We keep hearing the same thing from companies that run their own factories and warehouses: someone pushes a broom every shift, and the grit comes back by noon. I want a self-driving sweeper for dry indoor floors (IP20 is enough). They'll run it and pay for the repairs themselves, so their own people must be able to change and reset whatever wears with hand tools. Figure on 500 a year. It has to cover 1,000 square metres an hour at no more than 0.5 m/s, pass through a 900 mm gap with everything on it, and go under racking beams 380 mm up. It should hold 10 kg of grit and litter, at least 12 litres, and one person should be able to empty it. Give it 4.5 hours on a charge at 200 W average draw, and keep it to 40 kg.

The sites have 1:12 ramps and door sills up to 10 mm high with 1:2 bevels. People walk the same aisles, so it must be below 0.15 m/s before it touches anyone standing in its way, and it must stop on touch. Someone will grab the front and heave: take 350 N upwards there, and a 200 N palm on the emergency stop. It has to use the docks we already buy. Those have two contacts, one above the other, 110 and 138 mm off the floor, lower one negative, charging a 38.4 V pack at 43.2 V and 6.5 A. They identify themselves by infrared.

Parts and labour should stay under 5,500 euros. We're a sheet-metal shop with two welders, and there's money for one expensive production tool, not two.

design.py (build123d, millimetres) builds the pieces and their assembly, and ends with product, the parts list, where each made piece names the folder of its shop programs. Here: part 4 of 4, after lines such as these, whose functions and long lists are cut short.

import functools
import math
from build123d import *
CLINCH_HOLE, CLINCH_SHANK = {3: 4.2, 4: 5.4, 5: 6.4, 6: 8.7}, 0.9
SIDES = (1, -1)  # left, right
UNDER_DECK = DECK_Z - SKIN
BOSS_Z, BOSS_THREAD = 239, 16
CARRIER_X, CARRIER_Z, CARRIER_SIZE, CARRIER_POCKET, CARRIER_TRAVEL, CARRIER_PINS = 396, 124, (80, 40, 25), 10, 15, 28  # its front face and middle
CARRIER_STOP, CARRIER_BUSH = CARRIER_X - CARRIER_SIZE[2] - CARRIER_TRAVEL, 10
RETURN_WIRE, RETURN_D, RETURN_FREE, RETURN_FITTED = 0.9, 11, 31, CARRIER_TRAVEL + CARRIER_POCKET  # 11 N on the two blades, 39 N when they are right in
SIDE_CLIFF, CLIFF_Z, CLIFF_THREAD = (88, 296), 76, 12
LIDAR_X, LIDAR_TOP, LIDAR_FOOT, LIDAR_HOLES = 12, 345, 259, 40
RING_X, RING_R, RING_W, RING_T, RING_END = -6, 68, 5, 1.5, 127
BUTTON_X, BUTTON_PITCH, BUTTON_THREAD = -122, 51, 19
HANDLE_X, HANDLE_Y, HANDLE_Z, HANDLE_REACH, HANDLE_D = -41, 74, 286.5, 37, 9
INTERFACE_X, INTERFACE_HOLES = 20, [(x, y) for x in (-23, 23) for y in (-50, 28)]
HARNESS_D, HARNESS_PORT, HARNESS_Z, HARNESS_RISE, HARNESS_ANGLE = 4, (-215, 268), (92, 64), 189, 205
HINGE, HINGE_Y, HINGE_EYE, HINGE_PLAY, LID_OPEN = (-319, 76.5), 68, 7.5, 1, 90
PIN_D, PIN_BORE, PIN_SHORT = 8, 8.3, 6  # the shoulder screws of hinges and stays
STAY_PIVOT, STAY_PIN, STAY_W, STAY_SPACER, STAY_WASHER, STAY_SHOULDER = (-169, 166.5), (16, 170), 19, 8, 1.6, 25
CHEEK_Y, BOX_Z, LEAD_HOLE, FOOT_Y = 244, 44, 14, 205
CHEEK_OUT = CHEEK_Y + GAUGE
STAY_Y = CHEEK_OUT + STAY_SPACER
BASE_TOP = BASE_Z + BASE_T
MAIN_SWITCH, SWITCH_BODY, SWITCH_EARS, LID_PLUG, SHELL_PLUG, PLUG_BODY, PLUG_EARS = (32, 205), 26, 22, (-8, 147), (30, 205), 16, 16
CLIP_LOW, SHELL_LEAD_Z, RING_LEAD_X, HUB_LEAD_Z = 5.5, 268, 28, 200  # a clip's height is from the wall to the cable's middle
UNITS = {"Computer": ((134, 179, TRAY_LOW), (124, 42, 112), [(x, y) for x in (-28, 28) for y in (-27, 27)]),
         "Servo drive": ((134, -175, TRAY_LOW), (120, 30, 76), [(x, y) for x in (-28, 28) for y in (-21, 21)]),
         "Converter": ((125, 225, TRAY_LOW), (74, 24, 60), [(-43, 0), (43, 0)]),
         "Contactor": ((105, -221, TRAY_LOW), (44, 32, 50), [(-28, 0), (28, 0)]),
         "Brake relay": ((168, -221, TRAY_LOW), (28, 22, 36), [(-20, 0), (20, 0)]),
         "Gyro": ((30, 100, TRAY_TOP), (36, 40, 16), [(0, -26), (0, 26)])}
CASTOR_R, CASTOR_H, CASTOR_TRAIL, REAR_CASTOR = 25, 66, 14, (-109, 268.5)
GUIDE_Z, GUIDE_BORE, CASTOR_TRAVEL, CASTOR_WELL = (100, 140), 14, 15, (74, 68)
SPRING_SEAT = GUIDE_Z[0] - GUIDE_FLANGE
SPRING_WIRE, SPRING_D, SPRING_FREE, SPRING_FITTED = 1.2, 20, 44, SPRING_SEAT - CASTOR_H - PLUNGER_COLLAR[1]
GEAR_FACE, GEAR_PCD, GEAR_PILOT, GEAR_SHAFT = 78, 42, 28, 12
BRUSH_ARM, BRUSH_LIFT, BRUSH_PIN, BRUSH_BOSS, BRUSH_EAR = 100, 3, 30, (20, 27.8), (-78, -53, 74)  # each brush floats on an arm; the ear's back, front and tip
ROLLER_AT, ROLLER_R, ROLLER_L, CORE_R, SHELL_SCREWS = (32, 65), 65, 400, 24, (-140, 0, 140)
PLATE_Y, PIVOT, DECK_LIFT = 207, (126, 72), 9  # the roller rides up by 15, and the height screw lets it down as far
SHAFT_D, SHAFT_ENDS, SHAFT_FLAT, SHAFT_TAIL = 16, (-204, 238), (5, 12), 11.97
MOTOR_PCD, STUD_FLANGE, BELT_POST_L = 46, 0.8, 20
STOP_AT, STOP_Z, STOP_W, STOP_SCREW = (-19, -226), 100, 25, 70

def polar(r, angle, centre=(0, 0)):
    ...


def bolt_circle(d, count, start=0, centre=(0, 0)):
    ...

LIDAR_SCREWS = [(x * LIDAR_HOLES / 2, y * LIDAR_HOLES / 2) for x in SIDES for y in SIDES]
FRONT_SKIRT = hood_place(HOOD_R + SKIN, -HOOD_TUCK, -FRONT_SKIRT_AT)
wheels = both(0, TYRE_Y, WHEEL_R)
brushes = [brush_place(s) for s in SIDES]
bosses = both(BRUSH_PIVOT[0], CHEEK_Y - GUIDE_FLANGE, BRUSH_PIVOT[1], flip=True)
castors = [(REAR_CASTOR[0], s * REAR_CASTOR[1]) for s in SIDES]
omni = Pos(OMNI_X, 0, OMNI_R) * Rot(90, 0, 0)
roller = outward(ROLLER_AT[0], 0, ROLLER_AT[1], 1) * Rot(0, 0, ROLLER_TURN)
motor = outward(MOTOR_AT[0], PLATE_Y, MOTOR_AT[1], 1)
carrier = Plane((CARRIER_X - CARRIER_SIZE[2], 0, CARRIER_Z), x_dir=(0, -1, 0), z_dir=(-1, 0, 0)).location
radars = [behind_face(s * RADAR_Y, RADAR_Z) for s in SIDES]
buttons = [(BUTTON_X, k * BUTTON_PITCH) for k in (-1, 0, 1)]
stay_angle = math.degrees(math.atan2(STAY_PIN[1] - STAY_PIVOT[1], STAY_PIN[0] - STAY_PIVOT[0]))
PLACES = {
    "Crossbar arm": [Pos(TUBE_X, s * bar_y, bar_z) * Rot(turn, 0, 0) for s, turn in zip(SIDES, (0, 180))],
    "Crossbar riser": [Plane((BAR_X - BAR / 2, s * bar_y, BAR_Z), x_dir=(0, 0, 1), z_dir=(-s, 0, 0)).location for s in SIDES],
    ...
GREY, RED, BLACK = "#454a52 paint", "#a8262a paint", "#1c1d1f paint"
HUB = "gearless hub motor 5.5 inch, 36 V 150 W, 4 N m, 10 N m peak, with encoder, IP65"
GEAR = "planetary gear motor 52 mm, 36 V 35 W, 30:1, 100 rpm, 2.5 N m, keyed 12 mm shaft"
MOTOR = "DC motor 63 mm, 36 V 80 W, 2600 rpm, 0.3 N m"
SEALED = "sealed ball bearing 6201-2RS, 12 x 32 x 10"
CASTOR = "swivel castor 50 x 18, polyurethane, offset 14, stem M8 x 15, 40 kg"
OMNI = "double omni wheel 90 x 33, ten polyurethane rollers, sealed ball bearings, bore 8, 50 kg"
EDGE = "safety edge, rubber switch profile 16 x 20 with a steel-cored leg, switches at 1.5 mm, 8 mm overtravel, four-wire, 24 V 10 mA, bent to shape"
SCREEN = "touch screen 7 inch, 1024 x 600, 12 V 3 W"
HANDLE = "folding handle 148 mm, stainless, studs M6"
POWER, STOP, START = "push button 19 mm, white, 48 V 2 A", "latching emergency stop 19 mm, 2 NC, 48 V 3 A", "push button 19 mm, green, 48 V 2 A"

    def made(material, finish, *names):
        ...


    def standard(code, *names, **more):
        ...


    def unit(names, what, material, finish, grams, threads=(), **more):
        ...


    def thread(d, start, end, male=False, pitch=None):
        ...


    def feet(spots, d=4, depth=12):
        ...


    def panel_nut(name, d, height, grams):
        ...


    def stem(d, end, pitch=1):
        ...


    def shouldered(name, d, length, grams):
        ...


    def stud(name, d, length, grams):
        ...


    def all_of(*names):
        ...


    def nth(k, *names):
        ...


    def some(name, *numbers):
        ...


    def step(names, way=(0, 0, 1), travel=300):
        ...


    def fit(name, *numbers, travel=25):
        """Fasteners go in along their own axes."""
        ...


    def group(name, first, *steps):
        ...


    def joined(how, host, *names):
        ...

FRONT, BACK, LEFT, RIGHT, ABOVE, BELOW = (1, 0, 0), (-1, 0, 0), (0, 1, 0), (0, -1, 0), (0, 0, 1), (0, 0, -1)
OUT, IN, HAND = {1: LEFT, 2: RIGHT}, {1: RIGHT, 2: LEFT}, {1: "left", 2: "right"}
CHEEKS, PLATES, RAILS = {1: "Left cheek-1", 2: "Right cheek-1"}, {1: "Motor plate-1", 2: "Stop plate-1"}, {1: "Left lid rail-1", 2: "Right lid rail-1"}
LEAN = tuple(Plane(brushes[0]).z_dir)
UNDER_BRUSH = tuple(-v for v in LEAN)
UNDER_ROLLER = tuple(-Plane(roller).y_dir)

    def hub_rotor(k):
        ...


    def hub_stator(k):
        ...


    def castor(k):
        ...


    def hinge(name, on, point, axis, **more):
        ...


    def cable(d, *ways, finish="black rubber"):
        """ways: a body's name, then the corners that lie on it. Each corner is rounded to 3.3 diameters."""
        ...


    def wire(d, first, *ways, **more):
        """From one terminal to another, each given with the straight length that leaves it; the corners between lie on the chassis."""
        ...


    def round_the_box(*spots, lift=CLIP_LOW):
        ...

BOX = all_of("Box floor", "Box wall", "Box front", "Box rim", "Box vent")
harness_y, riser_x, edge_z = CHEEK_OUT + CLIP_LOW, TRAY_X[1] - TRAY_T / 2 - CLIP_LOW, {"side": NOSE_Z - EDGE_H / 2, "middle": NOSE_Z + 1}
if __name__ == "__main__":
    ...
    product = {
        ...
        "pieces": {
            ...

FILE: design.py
            **made("mild steel S235", "zinc steel", "Stay", "Left lid rail", "Right lid rail", "Long strip", "Short strip"),
            **made("steel DC01", "zinc steel", "Screen cover", "Left cover end", "Right cover end", "Cover rib"),
            **made("stainless steel 303", "stainless steel", "Roller shaft", "Pivot rod", "Castor plunger"),
            **made("stainless steel 304", "stainless steel", "Castor spring", "Contact spring"),
            **made("spring steel", "blackened steel", "Stay spring"),
            **made("aluminium 6061-T6", "aluminium", "Brush hub", "Bearing housing"),
            **made("aluminium 6061-T6", "black anodised aluminium", "Axle block", "Deck post"),
            **made("aluminium 6061-T6", "#33373d anodised aluminium", "Lidar base"),
            **made("aluminium 5052-H32", "aluminium", "Tray", "Lidar foot", "Board plate", "Board cover"),
            **made("aluminium 5052-H32", BLACK, "Box floor", "Box wall", "Box front", "Box rim"),
            **made("brass C360", "nickel", "Contact"),
            **made("ABS", RED, "Nose"),  # the paint has mica for its sheen, not metal flake: the radars look through it
            **made("acetal (POM)", "black plastic", "Contact carrier", "Pivot bush"),
            **made("acrylic", "#35c8ff plastic", "Light ring", "Light tail"),
            **made("rubber NBR", "black rubber", "Rear skirt", "Front skirt", "Side skirt", "Lead guard"),
            **made("foam", "black foam", "Lid seal"),
            **made("FR4", "green", "Controller board"),
            **unit("Hub axle", HUB, "steel", "steel", 230),
            **unit("Hub stator", HUB, "electrical steel and copper", "copper", 850),
            **unit("Hub Hall board", HUB, "FR4", "green plastic", 6),
            **unit("Hub bearing inner", HUB, "bearing steel", "steel", 10),
            **unit("Hub bearing outer", HUB, "bearing steel", "steel", 20),
            **unit("Hub magnets", HUB, "steel and neodymium", "steel", 320),
            **unit("Hub shell", HUB, "aluminium", "#2a2b2d paint", 460),
            **unit("Hub cover", HUB, "aluminium", "#2a2b2d paint", 95),
            **unit("Hub seal", HUB, "rubber NBR", "black rubber", 2),
            **unit("Hub screw", HUB, "stainless steel", "stainless steel", 0.5), **unit("Hub pin", HUB, "stainless steel", "stainless steel", 0.1),
            **unit("Hub tyre", HUB, "rubber", "#222222 rubber", 250),
            **unit("Gear motor", GEAR, "steel", "steel", 850, feet(bolt_circle(GEAR_PCD, 4, 45), depth=10)),
            **unit("Gear motor shaft", GEAR, "steel", "steel", 45, [thread(5, (0, 0, -27.5), (0, 0, -11.5))]),
            **unit("Side brush", "conical side brush 390 mm, polypropylene bristles, 24 mm bore, two drive holes", "PP bristles", "#121212 plastic", 520),
            **unit("Roller motor", MOTOR, "steel", "black paint", 800, feet(bolt_circle(MOTOR_PCD, 4, 45), depth=-10)),
            **unit("Roller rotor", MOTOR, "steel and copper", "steel", 450),
            **unit("Roller upper half", "roller brush half shell 130 x 400, nylon bristles, M5 inserts", "PP and nylon bristles", "#202020 plastic", 315,
                   [thread(5, (0, SHAFT_D / 2, z), (0, CORE_R, z)) for z in SHELL_SCREWS]),
            **unit("Roller lower half", "roller brush half shell 130 x 400, nylon bristles, counterbored", "PP and nylon bristles", "#202020 plastic", 310),
            **unit("Roller pulley", "timing pulley HTD 3M, 64 teeth, 9 mm belt, bore 12", "aluminium 6061", "aluminium", 88, [thread(4, (0, 6, 11), (0, 12, 11))]),
            **unit("Motor pulley", "timing pulley HTD 3M, 16 teeth, 9 mm belt, bore 8", "aluminium 6061", "aluminium", 9, [thread(4, (0, 4, 11), (0, 9, 11))]),
            **unit("Belt", "timing belt round-tooth 3 mm, 9 wide, endless, 360 long, 120 teeth", "rubber", "black rubber", 8, flexible=True),
            **unit("Omni sleeve", OMNI, "steel", "steel", 20), **unit("Omni hub", OMNI, "aluminium", "black anodised aluminium", 240), **unit("Omni roller", OMNI, "polyurethane", "#2a2a2a plastic", 6),
            **unit("Castor head", CASTOR, "zinc steel", "black steel", 30, stem(8, 15, 1.25)),
            **unit("Castor fork", CASTOR, "zinc steel", "black steel", 45),
            **unit("Castor wheel", CASTOR, "polyurethane", "#2a2a2a plastic", 38),
            **unit(("Guide bush", "Arm bush"), "flanged plain bush 12 x 14 x 9, flange 20, plastic", "acetal", "grey plastic", 0.8),
            **unit("Battery", "LiFePO4 battery pack 38.4 V 25 Ah, 12 cells, with BMS protection, thermistor and 30 A fuse", "cells in a steel case", "black paint", 8000),
            **unit("Computer", "fanless navigation PC 12 V 25 W, 8 GB, 128 GB SSD, Wi-Fi, RJ45, micro USB", "aluminium", "black anodised aluminium", 620),
            **unit("Servo drive", "two-channel hub motor servo drive 24-48 V, 2 x 15 A, RS485, speed-limit input with sensor supply", "aluminium", "dark grey paint", 330),
            **unit("Converter", "DC-DC converter 30-60 V to 12 V 6 A, potted", "aluminium", "aluminium", 220),
            **unit("Contactor", "sealed DC contactor 60 V 50 A, normally open, coil 12 V 3 W", "PA6 and copper", "black plastic", 150),
            **unit("Brake relay", "flange-mounted relay, four changeover contacts 30 V 10 A, coil 12 V 1.5 W", "PC and copper", "grey plastic", 50),
            **unit("Sonar", "ultrasonic range sensor M16, 30 to 2000 mm, 60 degree beam, 5 V 0.1 W, IP67", "PBT", "#1c1c1e plastic", 14, stem(BOSS_THREAD, -22)),
            **unit("Radar", "radar proximity sensor 60 GHz, 50 to 2000 mm, 120 degree beam, settable field, switching output for series wiring, 5 V 0.4 W, IP67, self-adhesive", "PBT", "#1c1c1e plastic", 12),
            **unit("Cliff sensor", "infrared distance sensor M12, 20 to 300 mm, 5 V 0.1 W, IP67", "PC", "#1c1c1e plastic", 6, stem(CLIFF_THREAD, -16)),
            **unit(("Left edge", "Right edge"), EDGE, "rubber", "black rubber", 50), **unit("Middle edge", EDGE, "rubber", "black rubber", 45),
            **unit("Gyro", "single-axis yaw gyro module 5 V 0.2 W", "aluminium", "orange anodised aluminium", 35),
            **unit("Lidar", "2D lidar 905 nm, 270 degrees, 12 V 3 W, Ethernet", "aluminium and PC", "#242527 plastic", 240, feet(LIDAR_SCREWS, 3, 8)),
            **unit("Screen", SCREEN, "ABS", "#1c1c1e plastic", 170, [thread(3, (INTERFACE_X + x, y, -7), (INTERFACE_X + x, y, -1.5)) for x, y in INTERFACE_HOLES]),
            **unit("Screen glass", SCREEN, "glass", "#3a0c0c glass", 34),
            **unit("Interface board", "display computer 12 V 2 W, 1 GB / 8 GB, Wi-Fi, RS485", "FR4", "green plastic", 45),

            **unit("Power button", POWER, "stainless steel", "chrome", 22, stem(BUTTON_THREAD, -14)),
            **unit("Power cap", POWER, "PC", "white plastic", 2),
            **unit("Stop button", STOP, "stainless steel", "chrome", 24, stem(BUTTON_THREAD, -14)),
            **unit("Stop cap", STOP, "aluminium", "#a01020 paint", 10),
            **unit("Start button", START, "stainless steel", "#1f9a55 paint", 20, stem(BUTTON_THREAD, -14)),
            **unit("Start cap", START, "PC", "#1f9a55 plastic", 4),
            **unit("Handle post", HANDLE, "stainless steel", "chrome", 15, stem(6, -5.5)),
            **unit("Handle bail", HANDLE, "stainless steel", "chrome", 105),
            **unit("Dock sensor", "infrared dock transceiver 5 V, M16 barrel", "PC", "#2a2b2d plastic", 12, stem(BOSS_THREAD, -18)),
            **unit("Lid switch", "inductive proximity switch M8, 12 V, PNP, normally open, range 4 mm", "brass", "nickel", 12, stem(8, 26)),
            **unit("Main switch", "rotary battery isolator switch 48 V 30 A, flange mounted, sealed IP66, with plugged leads", "PA6", "red plastic", 50),
            **unit("Lid socket", "keyed circular connector 16 mm, flange mounted, 14 poles, 3 A, socket with its plug", "zinc", "nickel", 35),
            **unit("Shell socket", "keyed circular connector 16 mm, flange mounted, 6 poles, 5 A, socket with its plug", "zinc", "nickel", 35),
            **unit("Catch magnet", "rubber-coated pot magnet 22 x 6, 25 N on thin sheet, stud M4", "steel and neodymium", "black rubber", 13, stem(4, -10, 0.7)),
            **unit("Speaker", "speaker 50 mm, 4 ohm 3 W", "steel", "black paint", 45),
            **unit("Antenna", "adhesive dual-band Wi-Fi antenna", "FR4", "black plastic", 2),
            **unit("LED strip", "side-bending LED strip, blue, 12 V 1 W, self-adhesive", "polyimide", "white plastic", 4),
            **unit("Mouth seal", "self-adhesive pile seal 8 x 9, with a centre fin", "PP bristles", "grey plastic", 9),
            **unit("Box vent", "snap-in filter vent for a 64 mm hole, washable polyester felt", "PP and felt", "grey plastic", 9),
            **unit("Cable clip", "self-adhesive cable clip for 2 to 5 mm", "PA6", "black plastic", 0.4),
            **unit("Cover grommet", "rubber grommet 8 x 5", "rubber", "black rubber", 0.5),
            **unit("Wave washer", "wave spring washer for bearing 6201, 31.6 x 26.4 x 0.4, 50 N", "spring steel", "bright steel", 0.7, flexible=True),
            **unit("Belt post", "hexagon standoff M4 x 20, female both ends", "brass", "brass", 5.6, [thread(4, (0, 0, 0), (0, 0, 10)), thread(4, (0, 0, 20), (0, 0, 10))]),
            **unit("Stay spacer", "self-adhesive round spacer 8 long, bore 8.4, outside 16, nylon", "PA6", "white plastic", 1.3),
            **unit(("Stay weld nut", "Hinge nut"), "hexagon weld nut M6, DIN 929", "steel", "steel", 2.5, [thread(6, (0, 0, 0), (0, 0, 5))]),
            **unit("Height nut", "self-locking clinch nut M6", "steel", "zinc steel", 2.3, [thread(6, (0, 0, -CLINCH_SHANK), (0, 0, 4))]),
            **unit("Sill nut", "serrated flange nut M5, class 8, zinc plated, DIN 6923", "steel", "zinc steel", 2.1, [thread(5, (0, 0, 0), (0, 0, 5))]),
            **unit(("Cover nut", "Case nut"), "serrated flange nut M4, class 8, zinc plated", "steel", "zinc steel", 1.5, [thread(4, (0, 0, 0), (0, 0, 4.6))]),
            **unit("Grommet", "rubber grommet 25 x 19 x 2", "rubber", "black rubber", 3),
            **unit("Deck standoff", "hexagon standoff M4 x 25, female both ends", "brass", "brass", 7, [thread(4, (0, 0, 0), (0, 0, 12)), thread(4, (0, 0, 25), (0, 0, 13))]),
            **stud("Sill stud", 5, 10, 2), **stud("Cover stud", 4, 8, 0.9), **stud("Belt stud", 4, 8, 0.9), **stud("Case stud", 4, 10, 1.1),
            **shouldered("Hinge screw", PIN_D, PIN_SHORT, 9), **shouldered("Stay screw", PIN_D, PIN_SHORT, 9), **shouldered("Stay pin", PIN_D, STAY_SHOULDER, 17),
            **shouldered("Arm pin", 12, BRUSH_PIN, 50), **shouldered("Carrier pin", 6, CARRIER_X - CARRIER_STOP, 12),
            **unit("Brush washer", "large washer 5.3 x 30 x 1.5", "stainless steel", "stainless steel", 8),
            **panel_nut("Button nut", BUTTON_THREAD, 3, 3), **panel_nut("Sonar nut", 16, 3, 3), **panel_nut("Cliff nut", CLIFF_THREAD, 3, 2), **panel_nut("Dock sensor nut", 16, 3, 3),
            **unit("Roller bearing inner", SEALED, "bearing steel", "steel", 12), **unit("Roller bearing outer", SEALED, "bearing steel", "steel", 25),
            **unit("Cable bush", "push-in cable bush 14 x 11", "PA6", "black plastic", 0.5), **unit("Lead bush", "push-in cable bush 10 x 7", "PA6", "black plastic", 0.3),
            **standard("ISO7380 M3x6", "Board screw", "Interface screw"), **standard("ISO7380 M3x6", "Wall screw", finish="blackened steel"),
            **standard("ISO7380 M3x8", "Lidar screw"), **standard("ISO7380 M3x8", "Nose screw", finish="blackened steel"),
            **standard("ISO7380 M4x6", "Rail screw", finish="stainless steel"), **standard("ISO7380 M4x10", "Deck screw", finish="stainless steel"),
            **standard("ISO7380 M4x6", "Housing screw", "Front skirt screw", "Side skirt screw"),
            **standard("ISO7380 M4x8", "Rear skirt screw", "Belt post screw", "Unit screw", "Foot screw", "Panel screw"),
            **standard("ISO7380 M4x10", "Gear motor screw", "Motor screw"), **standard("ISO7380 M4x12", "Post screw"),
            **standard("ISO7380 M5x8", "Tray screw"), **standard("ISO7380 M6x10", "Battery screw"), **standard("ISO7380 M6x16", "Block screw", "Pivot screw"),
            **standard("ISO4762 M4x20", "Contact screw"), **standard("ISO4762 M5x16", "Brush bolt"), **standard("ISO4762 M5x40", "Shell screw"),
            **standard("ISO4762 M5x25", "Clamp screw"), **standard("ISO4026 M6x10", "Axle set screw"), **standard("ISO4026 M4x6", "Set screw"),
            **standard(f"ISO4017 M6x{STOP_SCREW}", "Height screw"), **standard("ISO4017 M6x30", "Arm screw"), **standard("ISO4017 M8x55", "Omni bolt"),
            **standard("ISO7040 M5", "Carrier nut"), **standard("ISO7040 M6", "Lock nut", "Stay nut"), **standard("ISO7040 M8", "Omni nut"), **standard("ISO7040 M10", "Arm nut"),
            **standard("ISO4035 M4", "Catch nut"), **standard("NYLON M8", "Stay washer"), **standard("ISO7089 M6", "Stop washer"),
            **standard("ISO4035 M6", "Handle nut"), **standard("ISO4035 M8x1", "Lid switch nut"),
            **standard("CLINCH M3", "Nose nut"), **standard("CLINCH M4", "Rear skirt nut", "Front skirt nut", "Side skirt nut", "Rail nut", "Unit nut", "Cheek nut"), **standard("CLINCH M5", "Tray nut"),
            **standard("CLINCH M6", "Battery nut"), **standard("STANDOFF M3x8", "Board standoff"), **standard("INSERT M3x5", "Nose insert"), **standard("DIN6799 9", "Plunger clip"),
            **unit(("Drive pin", "Block pin"), "slotted spring pin ISO 8752 5 x 12", "spring steel", "blackened steel", 1.2),
        },
        "bodies": {
            "chassis": ["Base plate-1"],
            **{f"{HAND[k]} wheel": hub_rotor(k) for k in HAND},
            **{f"{HAND[k]} brush": nth(k, "Gear motor shaft", "Brush hub", "Side brush", "Brush washer", "Brush bolt") + some("Drive pin", 2 * k - 1, 2 * k) for k in HAND},
            **{f"{HAND[k]} brush arm": nth(k, "Brush bracket", "Brush boss", "Gear motor") + some("Arm bush", 2 * k - 1, 2 * k) + some("Gear motor screw", *range(4 * k - 3, 4 * k + 1)) for k in HAND},
            "roller deck": all_of("Tie tube", "Motor plate", "Stop plate", "Belt guard", "Belt cover", "Belt stud", "Belt post", "Belt post screw", "Wave washer", "Pivot bush", "Housing screw", "Roller motor", "Motor screw", "Belt")
                           + some("Bearing housing", 1, 2) + some("Roller bearing outer", 1, 2),
            "roller": all_of("Roller shaft", "Roller upper half", "Roller lower half", "Shell screw", "Roller pulley") + some("Roller bearing inner", 1, 2) + ["Set screw-1"],
            "roller rotor": ["Roller rotor-1", "Motor pulley-1", "Set screw-2"],
            **{f"{HAND[k]} plunger": nth(k, "Castor plunger", "Plunger clip", "Castor head") for k in HAND},
            **{f"{HAND[k]} swivel": nth(k, "Castor fork") for k in HAND},
            **{f"{HAND[k]} castor": nth(k, "Castor wheel") for k in HAND},
            "front wheel": ["Omni hub-1"],
            **{f"front roller {k}": [name] for k, name in enumerate(all_of("Omni roller"), 1)},
            "contacts": all_of("Contact carrier", "Contact", "Contact screw"),
            "lid": all_of("Lid top", "Lid wall", "Lid lug", "Left lid rail", "Right lid rail", "Rail nut", "Rail screw", "Stay screw", "Screen", "Screen glass", "Interface board", "Interface screw", "Power button", "Power cap",
                          "Stop button", "Stop cap", "Start button", "Start cap", "Button nut", "Handle nut", "Cover stud", "Screen cover", "Left cover end", "Right cover end", "Cover rib", "Cover grommet", "Cover nut", "Lid seal")
                   + [*all_of("Stay nut"), *some("Light tail", 1, 2), *some("Handle post", 1, 2), *some("Cable clip", 5, 6)],
            "handle": ["Handle bail-1"],
            **{f"{HAND[k]} stay": nth(k, "Stay") for k in HAND},
            "dust box": BOX,
        },
        "joins": [
            # MIG welds of the chassis and the arms, each in a jig
            *joined("weld", "Base plate-1", *CHEEKS.values(), *all_of("Tongue", "Fork plate", "Crossbar leg", "Contact bracket", "Sensor bracket")),
            *joined("weld", "Cross tube-1", *CHEEKS.values(), *all_of("Fork plate", "Crossbar arm")),
            *joined("weld", "Bulkhead-1", *CHEEKS.values(), *all_of("Hood", "Tunnel side", "Stop ledge")), *joined("weld", "Hood-1", *all_of("Tunnel side")), *joined("weld", CHEEKS[2], "Stop ledge-1"),
            *[j for k in HAND for j in (
                *joined("weld", CHEEKS[k], f"{HAND[k].title()} guard-1", *nth(k, "Castor bracket", "Sensor ear", "Stay weld nut"), *some("Box guide", 2 * k - 1, 2 * k)),
                *joined("weld", f"Crossbar arm-{k}", *nth(k, "Crossbar riser", "Crossbar leg", "Case stud")), *joined("weld", "Crossbar-1", f"Crossbar riser-{k}"), *joined("weld", f"Brush bracket-{k}", f"Brush boss-{k}"))],
            *joined("weld", "Tie tube-1", *PLATES.values()), *joined("weld", PLATES[1], "Belt guard-1", *all_of("Belt stud")),
            # TIG welds, ground flush, of the shells and the box; the studs are welded by capacitor discharge
            *joined("weld", "Rear band-1", "Sill-1", *all_of("Band lug", "Box ramp")), *joined("weld", "Sill-1", *all_of("Band lug", "Box ramp")), *[[f"Hinge nut-{k}", f"Band lug-{k}", "weld"] for k in HAND],
            *joined("weld", "Front wall-1", "Front deck-1", *all_of("Shell rib")), *joined("weld", "Front deck-1", *all_of("Shell rib")), *joined("weld", "Lid wall-1", "Lid top-1", *all_of("Lid lug")),
            *joined("weld", "Screen cover-1", *all_of("Left cover end", "Right cover end", "Cover rib")), *joined("weld", "Lid top-1", *all_of("Cover stud")),
            *joined("weld", "Box wall-1", "Box floor-1", "Box front-1", "Box rim-1"), *joined("weld", "Box front-1", "Box floor-1", "Box rim-1"),
            *[j for k in HAND for j in joined("weld", CHEEKS[k], *some("Sill stud", 3 * k - 2, 3 * k - 1, 3 * k))],
            *[j for k in HAND for j in (
                *joined("press", f"Castor bracket-{k}", *some("Guide bush", 2 * k - 1, 2 * k)), *joined("press", f"Brush boss-{k}", *some("Arm bush", 2 * k - 1, 2 * k)),
                *joined("press", f"Brush hub-{k}", *some("Drive pin", 2 * k - 1, 2 * k)), *joined("press", f"Axle block-{k}", *some("Block pin", 2 * k - 1, 2 * k)),
                *joined("press", "Tie tube-1", f"Pivot bush-{k}"), *joined("press", f"Tunnel side-{k}", *some("Side skirt nut", 2 * k - 1, 2 * k)),
                *joined("press", "Roller shaft-1", f"Roller bearing inner-{k}"), *joined("press", "Base plate-1", f"Height nut-{k}"),
                *joined("press", RAILS[k], *some("Rail nut", 2 * k - 1, 2 * k)), *joined("snap", f"Castor plunger-{k}", f"Plunger clip-{k}"),
                *joined("clamp", f"Axle block-{k}", f"Hub axle-{k}"), *joined("press", CHEEKS[k], f"Cable bush-{k}"))],
            *joined("press", CHEEKS[1], *some("Cheek nut", 1, 2, 3, 4)), *joined("press", CHEEKS[2], *some("Cheek nut", 5, 6)),
            *joined("press", "Bulkhead-1", *all_of("Rear skirt nut")), *joined("press", "Hood-1", *all_of("Front skirt nut")), *joined("press", "Stop ledge-1", "Height nut-3"),
            *joined("press", "Tray-1", *all_of("Tray nut", "Unit nut", "Battery nut")), *joined("press", "Board plate-1", *all_of("Board standoff")), *joined("press", "Contact bracket-1", *all_of("Nose nut", "Lead bush")),
            *joined("press", "Nose-1", *all_of("Nose insert")),  # melted in with a hot tip
            *joined("snap", "Tray-1", *some("Grommet", 1, 2, 3, 4)), *joined("snap", "Base plate-1", *some("Grommet", 5, 6)),
            *joined("snap", "Right cover end-1", "Cover grommet-1"), *joined("snap", "Box wall-1", *all_of("Box vent")),
            *joined("glue", CHEEKS[1], *some("Cable clip", 1, 2)), *joined("glue", "Rear band-1", *some("Cable clip", 3, 4)), *joined("glue", "Lid wall-1", *some("Cable clip", 5, 6)),
            *joined("glue", "Front wall-1", *some("Cable clip", 7, 8, 9)), *joined("glue", "Tray-1", *some("Cable clip", 10, 11)), *joined("glue", "Front deck-1", "Cable clip-12"),
            *joined("glue", "Bulkhead-1", "Mouth seal-1"), *joined("glue", "Board cover-1", "Lead guard-1"), *[[f"Stay spacer-{k}", CHEEKS[k], "glue"] for k in HAND],
            *joined("glue", "Base plate-1", "Speaker-1"), *joined("glue", "Nose-1", *all_of("Antenna", "Left edge", "Right edge", "Middle edge", "Radar")),
            *joined("glue", "Front deck-1", "Light ring-1", "LED strip-1"), *joined("glue", "Screen-1", "Screen glass-1"), *joined("glue", "Lid top-1", "Screen-1", "Lid seal-1", *some("Light tail", 1, 2)),
        ],
        "joints": [
            *[hinge(f"{HAND[k]} wheel", "chassis", wheels[k - 1].position, LEFT) for k in HAND],
            *[hinge(f"{HAND[k]} brush arm", "chassis", bosses[k - 1].position, RIGHT, range=[0, BRUSH_LIFT]) for k in HAND],  # like the roller's arms, it rests on its height screw
            *[hinge(f"{HAND[k]} brush", f"{HAND[k]} brush arm", brushes[k - 1].position, LEAN) for k in HAND],
            hinge("roller deck", "chassis", (PIVOT[0], 0, PIVOT[1]), LEFT, range=[0, DECK_LIFT]),  # it rests on the height screw, and rides up over what it meets
            hinge("roller", "roller deck", roller.position, LEFT),
            hinge("roller rotor", "roller deck", motor.position, LEFT),
            *[{"name": f"{HAND[k]} plunger", "type": "slide", "on": "chassis", "moves": f"{HAND[k]} plunger", "at": [*castors[k - 1], GUIDE_Z[0]], "axis": [0, 0, 1], "range": [0, CASTOR_TRAVEL]} for k in HAND],
            *[hinge(f"{HAND[k]} swivel", f"{HAND[k]} plunger", (*castors[k - 1], CASTOR_H), ABOVE) for k in HAND],
            *[hinge(f"{HAND[k]} castor", f"{HAND[k]} swivel", (castors[k - 1][0] - CASTOR_TRAIL, castors[k - 1][1], CASTOR_R), LEFT) for k in HAND],
            hinge("front wheel", "chassis", omni.position, LEFT),
            *[hinge(f"front roller {k}", "front wheel", p.position, Plane(p).z_dir) for k, p in enumerate(PLACES["Omni roller"], 1)],
            {"name": "contacts", "type": "slide", "on": "chassis", "moves": "contacts", "at": list(carrier.position), "axis": list(BACK), "range": [0, CARRIER_TRAVEL]},
            hinge("lid", "chassis", (HINGE[0], 0, HINGE[1]), RIGHT, range=[0, LID_OPEN]),  # shut by its weight and two magnets; open, it leans on its stays past centre
            hinge("handle", "lid", (HANDLE_X, 0, HANDLE_Z), LEFT, range=[0, 90], holds_by="hand"),
            *[hinge(f"{HAND[k]} stay", "lid", (STAY_PIVOT[0], s * STAY_Y, STAY_PIVOT[1]), LEFT) for k, s in zip(HAND, SIDES)],
            {"name": "dust box", "type": "slide", "on": "chassis", "moves": "dust box", "at": [-160, 0, BOX_Z], "axis": [0, 0, 1], "range": [0, 260], "comes_out": True, "holds_by": "hand", "after": {"lid": LID_OPEN}},
        ],
        "loops": [{"between": [f"{HAND[k]} stay", "chassis"], "type": "slot", "at": [STAY_PIN[0], s * STAY_Y, STAY_PIN[1]], "axis": list(LEFT),
                   "along": [polar(1, stay_angle)[0], 0, polar(1, stay_angle)[1]]} for k, s in zip(HAND, SIDES)],
        "stops": [
            {"joint": "lid", "at": 0, "between": ["Lid top-1", "Catch magnet-1"]}, *[{"joint": "lid", "at": LID_OPEN, "between": nth(k, "Stay", "Stay pin")} for k in HAND],
            {"joint": "roller deck", "at": 0, "between": ["Stop plate-1", "Stop washer-1"]}, {"joint": "roller deck", "at": DECK_LIFT, "between": ["Stop plate-1", "Stop ledge-1"]},
            *[{"joint": f"{HAND[k]} brush arm", "at": angle, "between": [f"Brush bracket-{k}", other]} for k in HAND for angle, other in ((0, f"Arm screw-{k}"), (BRUSH_LIFT, CHEEKS[k]))],
            {"joint": "contacts", "at": 0, "between": ["Contact carrier-1", "Carrier pin-1"]}, {"joint": "contacts", "at": CARRIER_TRAVEL, "between": ["Contact carrier-1", "Contact bracket-1"]},
            {"joint": "dust box", "at": 0, "between": ["Box floor-1", "Left cheek-1"]},
            *[{"joint": f"{HAND[k]} plunger", "at": 0, "between": [f"Plunger clip-{k}", f"Guide bush-{2 * k}"]} for k in HAND],
            *[{"joint": f"{HAND[k]} plunger", "at": CASTOR_TRAVEL, "between": [f"Castor plunger-{k}", f"Guide bush-{2 * k - 1}"]} for k in HAND],
        ],
        "springs": [
            *[{"copy": f"Castor spring-{k}", "from": [f"{HAND[k]} plunger", [*castors[k - 1], SPRING_SEAT - SPRING_FITTED]], "to": ["chassis", [*castors[k - 1], SPRING_SEAT]]} for k in HAND],
            *[{"copy": f"Contact spring-{k}", "from": ["contacts", list(p.position)], "to": ["chassis", list((p * Pos(0, 0, RETURN_FITTED)).position)]} for k, p in enumerate(PLACES["Contact spring"], 1)],
        ],
        "couples": [{"follows": "roller rotor", "drive": "roller", "between": ["Motor pulley-1", "Roller pulley-1"], "belt": "Belt-1"}],
        "drives": [
            *[{"joint": f"{HAND[k]} wheel", "by": nth(k, "Hub stator", "Hub magnets"), "rated": 4, "peak": 10, "speed": 410} for k in HAND],  # 0.5 m/s
            *[{"joint": f"{HAND[k]} brush", "by": nth(k, "Gear motor", "Gear motor shaft"), "rated": 2.5, "peak": 5, "speed": 600} for k in HAND],
            {"joint": "roller", "by": ["Roller motor-1", "Roller rotor-1"], "rated": 1.1, "peak": 2.5, "speed": 3900},  # 650 rpm after the 4:1 belt
        ],
        "tools": [{"on": "Box floor-1", "at": [-160, 0, 100], "payload_kg": 10}],  # a box of grit and litter up to its mouth; an estimate
        "carries": [{"on": ["Box floor-1"], "newtons": 100}],
        "rolls": {"along": [1, 0, 0], "wheels": [*[[f"{HAND[k]} {body}", f"{tyre}-{k}"] for body, tyre in (("wheel", "Hub tyre"), ("castor", "Castor wheel")) for k in HAND], ["front wheel", *all_of("Omni roller")]]},
        # Supply
        #   38.4 V, 30 A fuse in the pack, 20 A on the board: battery, main switch, controller board.
        #   38.4 V behind the contactor (50 A): servo drive (both hub motors with their Hall sensors and encoders, 8 A peak together, 15 A fuse), roller motor (2.1 A, 5 A peak,
        #       5 A fuse) and two gear motors (1 A, 2 A peak, 2 A fuses), each on a MOSFET with a shunt. The rail is precharged through 47 ohm, and the processor measures it,
        #       so that a welded contact is seen. No fan. The gear motors and their leads are alike: the left one's socket is turned round, so that the brushes counter-rotate.
        #   Stop: the coils of contactor, precharge relay and brake relay are fed through one contact of the stop button and return through the other, and the lid switch
        #       gates their feed, so that button and lid cut the drives without the processor. Unfed, the brake relay shorts both hub motors' phases, which brakes them.
        #   Approach: the servo drive feeds the two radars (5 V, 0.2 A), whose outputs lie in series on its speed-limit input. It gives more than 0.1 m/s only while both find
        #       the machine's whole width and height clear for 400 ahead of the nose, and have for 5 s; a broken lead counts as not clear. From that creep, and from a turn on
        #       the spot (20 degrees a second), the safety edges stop it: the processor sends the servo drive its quick stop.
        #       The processor never reverses faster than 0.1 m/s.
        #   43.2 V, 6.5 A: nose contacts, charge relay, 10 A fuse, battery. The contacts are dead until the dock sensor has answered; through a diode they also feed the
        #       board's regulators, so that a pack whose BMS has cut off is charged once the machine is pushed onto its dock.
        #   12 V, 6 A from the converter (3 A fuse): computer, and through it lidar, speaker and antenna. Converter and screen are switched off in sleep and at a low battery.
        #   12 V, 2 A on the board (2 A fuse): coils, screen, light ring, lid switch.  5 V, 0.3 A on the board: processor, buttons, gyro, dock sensor, two sonars, three cliff
        #       sensors, and the loop of the three safety edges, which reads pressed, whole or broken.
        #   RS485 joins computer, board, servo drive and screen. The power button wakes the machine or puts it to sleep; only the main switch cuts the battery off.
        "cables": [
            wire(4, ("battery plus", 14), (84, 152, 227), (49, 153, 227), ("main switch in", 39), finish="red rubber"),
            wire(4, ("main switch out", 19), (51, 210, 220), (62, 218, 228), (196, 209, 234), (225, 139, 256), ("board battery plus", 50), finish="red rubber"),
            wire(4, ("battery minus", 15), ("board battery minus", 33)),
            wire(3.5, ("minus contact", 78), (259, -84, 113), (249, -144, 134), (251, -146, 243), ("board charge minus", 41)),
            wire(3.5, ("plus contact", 73), (260, -85, 139), (257, -144, 151), (260, -142, 251), ("board charge plus", 49), finish="red rubber"),
            wire(5, ("board contactor", 52), (217, -167, 262), (169, -205, 261), ("contactor", 46)),
            wire(2.5, ("board coil", 60), (216, -162, 269), (169, -211, 267), ("contactor coil", 36)),
            wire(2.5, ("contactor link", 10), ("brake coil", 21)),
            wire(5, ("board servo", 40), (214, -163, 249), ("servo power", 22)),
            wire(3, ("board servo bus", 57), (232, -80, 269), (210, -170, 273), ("servo bus", 40)),
            wire(5, ("brake phases", 50), ("servo brake", 19)),
            wire(5, ("left hub", 30), (-20, 230, 95), (-20, 232, 175), (26, 217, 192), (riser_x, 175, HUB_LEAD_Z), (riser_x, -146, HUB_LEAD_Z), (39, -194, 224), (51, -213, 230), (79, -213, 233), ("servo left hub", 27)),
            wire(5, ("right hub", 30), (26, -228, 130), (15, -218, 190), (25, -221, 226), (94, -217, 233), ("servo right hub", 25)),
            wire(4, ("roller motor", 32), (200, 60, 128), (303, 52, 138), (314, 50, 233), ("board roller", 31)),
            wire(4, ("left gear motor", 13), (251, 178, 213), (264, 130, 237), ("board left brush", 32)),
            wire(4, ("right gear motor", 13), (253, -178, 213), (269, -130, 235), ("board right brush", 30)),
            wire(4, ("board converter", 42), (249, 149, 249), (202, 214, 244), ("converter in", 24)),
            wire(4, ("converter out", 16), (199, 220, 224), ("computer power", 19)),
            wire(4.5, ("lidar", 17), (23, 189, 239), (43, 223, 236), (99, 223, 235), ("computer lidar", 24)),
            wire(3, ("computer bus", 22), (220, 110, 241), ("board pc bus", 40)),
            wire(2.5, ("computer speaker", 51), (241, 186, 147), ("speaker", 16)),
            wire(2, ("computer antenna", 16), (224, 223, 207), ("antenna", 8)),
            wire(3, ("gyro", 9), (67, 141, 268), (213, 140, 267), ("board gyro", 44)),
            wire(3, ("lid switch", 9), (63, 241, 222), (187, 228, 231), (237, 150, 260), ("board lid switch", 45)),
            wire(4, ("lid socket", 13), (17, 213, 210), (47, 219, 230), (197, 204, 252), (225, 162, 239), ("board lid", 34)),
            wire(3, ("shell socket", 11), (55, -221, 225), (150, -234, 228), (203, -213, 236), (254, -143, 257), ("board shell", 43)),
            wire(3, ("left cliff", 11), (151, 259, 108), (234, 253, 112), (251, 247, 113), (251, 166, 130), (252, 151, 231), ("board left cliff", 24)),
            wire(3, ("right cliff", 11), (151, -259, 108), (235, -255, 110), (253, -244, 113), (246, -171, 130), (241, -154, 226), ("board right cliff", 35)),
            wire(3, ("front cliff", 11), (330, -31, 92), (325, -29, 120), (313, -21, 160), (309, -17, 228), ("board front cliff", 25)),
            wire(3, ("left sonar", 11), (325, -10, 79), (324, -30, 89), (321, -28, 119), (303, 19, 158), (311, 18, 227), ("board left sonar", 25)),
            wire(3, ("right sonar", 15), (327, -42, 88), (324, -40, 122), (310, -43, 160), (310, -44, 227), ("board right sonar", 25)),
            wire(3, ("edges", 17), (325, -69, 74), (321, -41, 84), (320, -37, 122), (314, -31, 160), (309, -30, 227), ("board edges", 25)),
            wire(2, ("left edge", 10), ("left end of the middle edge", 12)),
            wire(2, ("right edge", 10), ("right end of the middle edge", 12)),
            wire(3, ("left radar out", 22), (350, 176, 134), (343, 96, BASE_TOP + 1.8), (343, -96, BASE_TOP + 1.8), (350, -176, 134), ("right radar in", 22)),
            wire(3, ("right radar out", 22), (316, -236, 190), (258, -230, 198), ("servo limit", 28)),
            # The front shell's two leads are clipped to it and share one plug, which is pulled with the lid open before the shell is lifted
            cable(3, (311, 0, BOSS_Z + 8), (311, 0, 260), *round_the_box(*[(a, SHELL_LEAD_Z) for a in (-10, -17, -23, -32, -42, -48, -57, -67, -73)]), (SHELL_PLUG[0] + 40, -296, 256),
                  (SHELL_PLUG[0] + 3, -288, 232), (SHELL_PLUG[0] + 3, -284, SHELL_PLUG[1]), (SHELL_PLUG[0] + 3, -CHEEK_OUT - 22, SHELL_PLUG[1])),
            cable(2, (*polar(RING_R, -79, (RING_X, 0)), UNDER_DECK - 2), (7, -66.8, 266), (RING_LEAD_X, -110, UNDER_DECK - CLIP_LOW), (RING_LEAD_X, -280, UNDER_DECK - CLIP_LOW),
                  (SHELL_PLUG[0] - 3, -280, SHELL_PLUG[1]), (SHELL_PLUG[0] - 3, -CHEEK_OUT - 22, SHELL_PLUG[1])),
            # The lid's harness crosses the hinge just above its axis, so that it mainly twists and stays clear of the lid's edge
            cable(HARNESS_D, (LID_PLUG[0], CHEEK_OUT + 22, LID_PLUG[1]), (LID_PLUG[0], 286, LID_PLUG[1]), (-50, 284, 146), (-66, 254, 130), (-70, harness_y, HARNESS_Z[0]), (-172, harness_y, HARNESS_Z[0]),
                  *round_the_box((128, 68), (132, HARNESS_Z[1]), lift=3), *round_the_box(*[(a, HARNESS_Z[1]) for a in (137, 143, 150, 157, 162)]), *round_the_box((166.5, HARNESS_Z[1]), (170, HARNESS_Z[1]), (173, 80), (177, 80), lift=8.7),
                  "lid", *round_the_box((184, 80), lift=7), *round_the_box((HARNESS_RISE, 92), (HARNESS_RISE, 248)), *round_the_box((194, 276), (HARNESS_ANGLE, 276), lift=2.5), (*polar(280, HARNESS_ANGLE), 276),
                  (HARNESS_PORT[0], -126, HARNESS_PORT[1]), (HARNESS_PORT[0], -80, HARNESS_PORT[1]), (HARNESS_PORT[0], 20, 264), (-190, 68, 265), (-160, 68, 265)),
            *[cable(2, "lid", (BUTTON_X - 8, y, 257), (-142, y, 257), (-153 + 4 * k, 42 + 3 * k, 254), (-153 + 4 * k, 68, 254), (-153 + 4 * k, 68, 262.2)) for k, (_, y) in zip((-1, 0), buttons)],
            cable(2, "lid", (BUTTON_X - 8, BUTTON_PITCH, 254), (-149, BUTTON_PITCH + 8, 253), (-149, 70, 253), (-149, 70, 262.2)),
        ],
        # Every screw that has no lock nut goes in with medium thread locker, but for those in plastics
        "order": [
            {"put": ["Base plate-1"]},
            step(all_of("Fork plate", "Sensor bracket"), BELOW, 100), step("Tongue-1", BELOW, 100), step(all_of("Contact bracket", "Crossbar leg")), step("Cross tube-1"), step(all_of("Crossbar arm")), step(all_of("Crossbar riser"), FRONT, 60), step("Crossbar-1", travel=60),
            group("tunnel", "Hood-1", *[step(f"Tunnel side-{k}", OUT[k], 20) for k in HAND], step("Bulkhead-1", BACK, 20)),
            step(CHEEKS[1], LEFT, 60), step("@tunnel", RIGHT, 520), step(CHEEKS[2], RIGHT, 60),
            *[step([f"{HAND[k].title()} guard-1", *nth(k, "Castor bracket", "Sensor ear")], OUT[k], 60) for k in HAND],
            *[step(some("Box guide", 2 * k - 1, 2 * k), IN[k], 30) for k in HAND], {"put": ["Stop ledge-1"], "path": [[0, 4, 0], [0, 0, -150]]}, *fit("Stay weld nut"), *fit("Sill stud"), *fit("Case stud"),
            *fit("Rear skirt nut"), *fit("Front skirt nut", travel=8), *fit("Side skirt nut"), *fit("Cheek nut"), *fit("Height nut"), *fit("Nose nut", travel=10),
            *[step(f"Cable bush-{k}", IN[k], 10) for k in HAND], step(all_of("Lead bush"), BACK, 10), *fit("Grommet", 5, 6, travel=10), *fit("Guide bush", travel=12), *fit("Stay spacer"),
            group("rear band", "Sill-1", step("Rear band-1"), step(all_of("Band lug", "Box ramp"), travel=50), *fit("Hinge nut", travel=6)), step("@rear band", BELOW, 100), *fit("Sill nut"),
            *[s for k in HAND for s in (
                group(f"{HAND[k]} plunger", f"Castor plunger-{k}", step(castor(k), BELOW, 30), step(f"Castor spring-{k}", travel=90)), step(f"@{HAND[k]} plunger", BELOW, 100), step(f"Plunger clip-{k}", BACK, 20),
                group(f"{HAND[k]} block", f"Axle block-{k}", *fit("Block pin", 2 * k - 1, 2 * k)), step(f"@{HAND[k]} block", OUT[k], 60), *fit("Block screw", *range(4 * k - 3, 4 * k + 1)))],
            group("roller deck", "Tie tube-1", *[step(PLATES[k], OUT[k], 40) for k in HAND], step("Belt guard-1", LEFT, 40), *fit("Belt stud"),
                  *[step(f"Pivot bush-{k}", OUT[k], 20) for k in HAND], step("Pivot rod-1", LEFT, 500), step(all_of("Belt post"), LEFT, 30),
                  group("shaft", "Roller shaft-1", *[step(nth(k, "Roller bearing inner", "Roller bearing outer"), OUT[k], 50) for k in HAND]),
                  *[group(f"{HAND[k]} housing", f"Bearing housing-{k}", step(f"Wave washer-{k}", IN[k], 20)) for k in HAND],
                  step("@right housing", RIGHT, 40), *fit("Housing screw", 4, 5, 6), step("@shaft", LEFT, 460), step("@left housing", LEFT, 60), *fit("Housing screw", 1, 2, 3),
                  step(["Roller motor-1", "Roller rotor-1"], RIGHT, 60), *fit("Motor screw"),
                  *[group(name.lower(), f"{name}-1", *fit("Set screw", k, travel=10)) for k, name in enumerate(("Roller pulley", "Motor pulley"), 1)], step("@roller pulley", LEFT, 40), step("@motor pulley", LEFT, 40),
                  {"put": ["Belt-1"], "in_place": "wound"},  # endless, slipped over the pulleys with the motor slid back
                  step("Belt cover-1", LEFT, 30), *fit("Belt post screw", travel=12)),
            {"put": ["@roller deck"], "path": [[2.5, 0, -15], [0, 0, -200]]}, *fit("Pivot screw"), *fit("Height screw", travel=80), *fit("Stop washer"), *fit("Lock nut"),
            *[step(f"{name}-{k}", BELOW, 40) for name in ("Side skirt", "Short strip") for k in HAND], *fit("Side skirt screw", travel=12),
            step("Rear skirt-1", BELOW, 60), step("Long strip-1", BELOW, 60), *fit("Rear skirt screw"),
            *[step(name, Plane(FRONT_SKIRT).z_dir, 30) for name in ("Front skirt-1", "Long strip-2")], *fit("Front skirt screw"),
            {"put": ["Roller upper half-1"], "from": [round(v, 4) for v in UNDER_ROLLER], "travel": 10, "turn": {"at": list(roller.position), "axis": list(LEFT), "angle": 180}},
            {"put": ["Roller lower half-1"], "path": [[round(8 * v, 2) for v in UNDER_ROLLER], [0, 0, -100]]}, *fit("Shell screw", travel=45),
            *[s for k in HAND for s in (step(hub_stator(k) + hub_rotor(k), OUT[k], 100), *fit("Axle set screw", k), *fit("Clamp screw", 2 * k - 1, 2 * k, travel=30))],
            step(all_of("Omni sleeve", "Omni hub", "Omni roller"), BELOW, 100), *fit("Omni bolt", travel=60), *fit("Omni nut"),
            step("Mouth seal-1", BACK, 30), *fit("Cable clip", 1, 2, 3, 4, travel=10), step("Speaker-1", FRONT, 100),
            *fit("Cliff sensor"), *fit("Cliff nut", travel=16), *fit("Sonar"), *fit("Sonar nut"),

            group("contacts", "Contact carrier-1", step(all_of("Contact"), FRONT, 30), *fit("Contact screw", travel=35), *fit("Carrier pin", travel=55), step(all_of("Contact spring"), BACK, 45)),
            step("@contacts", FRONT, 60), *fit("Carrier nut"),
            *[s for k in HAND for s in (group(f"{HAND[k]} catch", f"Catch magnet-{k}", step(f"Catch nut-{k + 2}", BELOW, 12)), step(f"@{HAND[k]} catch"))], *fit("Catch nut", 1, 2, travel=8),
            step("Lid switch-1"), *fit("Lid switch nut", travel=20), *fit("Lid socket"), *fit("Panel screw", 3, 4),
            group("lidar", "Lidar base-1", step("Lidar-1"), *fit("Lidar screw"), step("Lidar foot-1", BELOW, 20), *fit("Foot screw", 1, 2, 3)),
            group("electronics", "Tray-1", *fit("Tray nut", travel=6), *fit("Unit nut"), *fit("Battery nut"), *fit("Cable clip", 10, 11), *fit("Grommet", 1, 2, 3, 4),
                  step([*all_of(*UNITS), *some("Deck standoff", 1, 2)]), step("@lidar"), *fit("Unit screw"), *fit("Foot screw", 4, 5)),
            step("@electronics"), *fit("Tray screw"), step("Battery-1"), *fit("Battery screw"), step(some("Deck post", 1, 2)), *fit("Post screw"),
            group("controller", "Board plate-1", step(all_of("Board standoff"), BELOW, 20), step("Controller board-1"), *fit("Board screw"), step("Board cover-1"), step("Lead guard-1")), step("@controller"), *fit("Case nut"),
            *[s for k in HAND for s in (
                group(f"{HAND[k]} brush drive", f"Brush bracket-{k}", step(f"Brush boss-{k}", BACK, 30), *fit("Arm bush", 2 * k - 1, 2 * k), step(nth(k, "Gear motor", "Gear motor shaft"), LEAN, 50),
                      *fit("Gear motor screw", *range(4 * k - 3, 4 * k + 1))),
                step(f"@{HAND[k]} brush drive", FRONT, 150), *fit("Arm pin", k, travel=50), *fit("Arm nut", k), *fit("Arm screw", k, travel=35))],
            group("dust box", "Box floor-1", step("Box wall-1"), step("Box front-1", FRONT, 40), step("Box rim-1"), *fit("Box vent")),
            group("screen cover", "Screen cover-1", step("Right cover end-1", RIGHT, 20), step("Left cover end-1", LEFT, 20), step(all_of("Cover rib")), *fit("Cover grommet")),
            group("lid", "Lid top-1", step("Lid wall-1", BELOW), step(all_of("Lid lug"), FRONT, 30), *fit("Cable clip", 5, 6), *fit("Cover stud"), step(some("Light tail", 1, 2)),
                  *[s for k in HAND for s in (group(f"{HAND[k]} rail", RAILS[k], *fit("Rail nut", 2 * k - 1, 2 * k), step(f"Stay-{k}", OUT[k], 20), *fit("Stay screw", k), *fit("Stay nut", k)),
                                                step(f"@{HAND[k]} rail", BELOW))], *fit("Rail screw"),
                  step(all_of("Screen", "Screen glass"), BELOW), step("Interface board-1", BELOW), *fit("Interface screw"),
                  *[step(all_of(f"{n} button", f"{n} cap")) for n in ("Power", "Stop", "Start")], *fit("Button nut", travel=40),
                  step([*some("Handle post", 1, 2), "Handle bail-1"]), *fit("Handle nut"), step("@screen cover", BELOW), *fit("Cover nut"), step("Lid seal-1", BELOW)),
            step("@dust box"), step("@lid"), *fit("Hinge screw"), *fit("Main switch", travel=40), *fit("Shell socket"), *fit("Panel screw", 1, 2, 5, 6),
            *[s for k in HAND for s in (group(f"{HAND[k]} stay pin", f"Stay pin-{k}", step(f"Stay spring-{k}", IN[k], 40), step(f"Stay washer-{k}", IN[k], 40)), step(f"@{HAND[k]} stay pin", OUT[k], 45))],
            group("nose", "Nose-1", *fit("Nose insert", travel=8), step("Antenna-1", BELOW, 160), *[step(f"Radar-{k}", -Plane(p).z_dir, 40) for k, p in enumerate(radars, 1)],
                  step(all_of("Left edge", "Right edge"), BELOW, 50), step("Middle edge-1", BELOW, 60)), step("@nose", FRONT), *fit("Nose screw", travel=40),
            group("front shell", "Front wall-1", step("Front deck-1"), step(all_of("Shell rib"), BELOW), step("Light ring-1"), step("LED strip-1", BELOW), *fit("Cable clip", 7, 8, 9, 12), *fit("Dock sensor"), *fit("Dock sensor nut")),
            step("@front shell"), *fit("Deck screw"), *fit("Wall screw"),
            *[s for k in HAND for s in (
                group(f"{HAND[k]} hub", f"Brush hub-{k}", *fit("Drive pin", 2 * k - 1, 2 * k)), step(f"@{HAND[k]} hub", UNDER_BRUSH, 40), step(f"Side brush-{k}", UNDER_BRUSH, 80), *fit("Brush washer", k), *fit("Brush bolt", k))],
        ],
        "show": [
            {"move": {"roll": 600, "left brush": -1080, "right brush": 1080, "roller": -2880}, "seconds": 3, "steady": True},
            {"move": {"handle": 90}, "seconds": 0.4}, {"move": {"lid": LID_OPEN}, "seconds": 1.2}, {"move": {"dust box": 200}, "seconds": 0.8},
            {"move": {"dust box": 0}, "seconds": 0.6}, {"move": {"lid": 0, "handle": 0}, "seconds": 1},
        ],
        "spec": {"grams": 40000, "volts": 38.4, "watts": 200, "run_hours": 4.5, "ip": 20, "size": [None, None, LIDAR_TOP],  # for dry floors indoors; the underside is open
                 "loads": [{"on": "Crossbar-1", "newtons": 350, "way": list(ABOVE)}, {"on": "Stop cap-1", "newtons": 200, "way": list(BELOW)}]},  # a snatch at the bar, a palm on the stop
    }
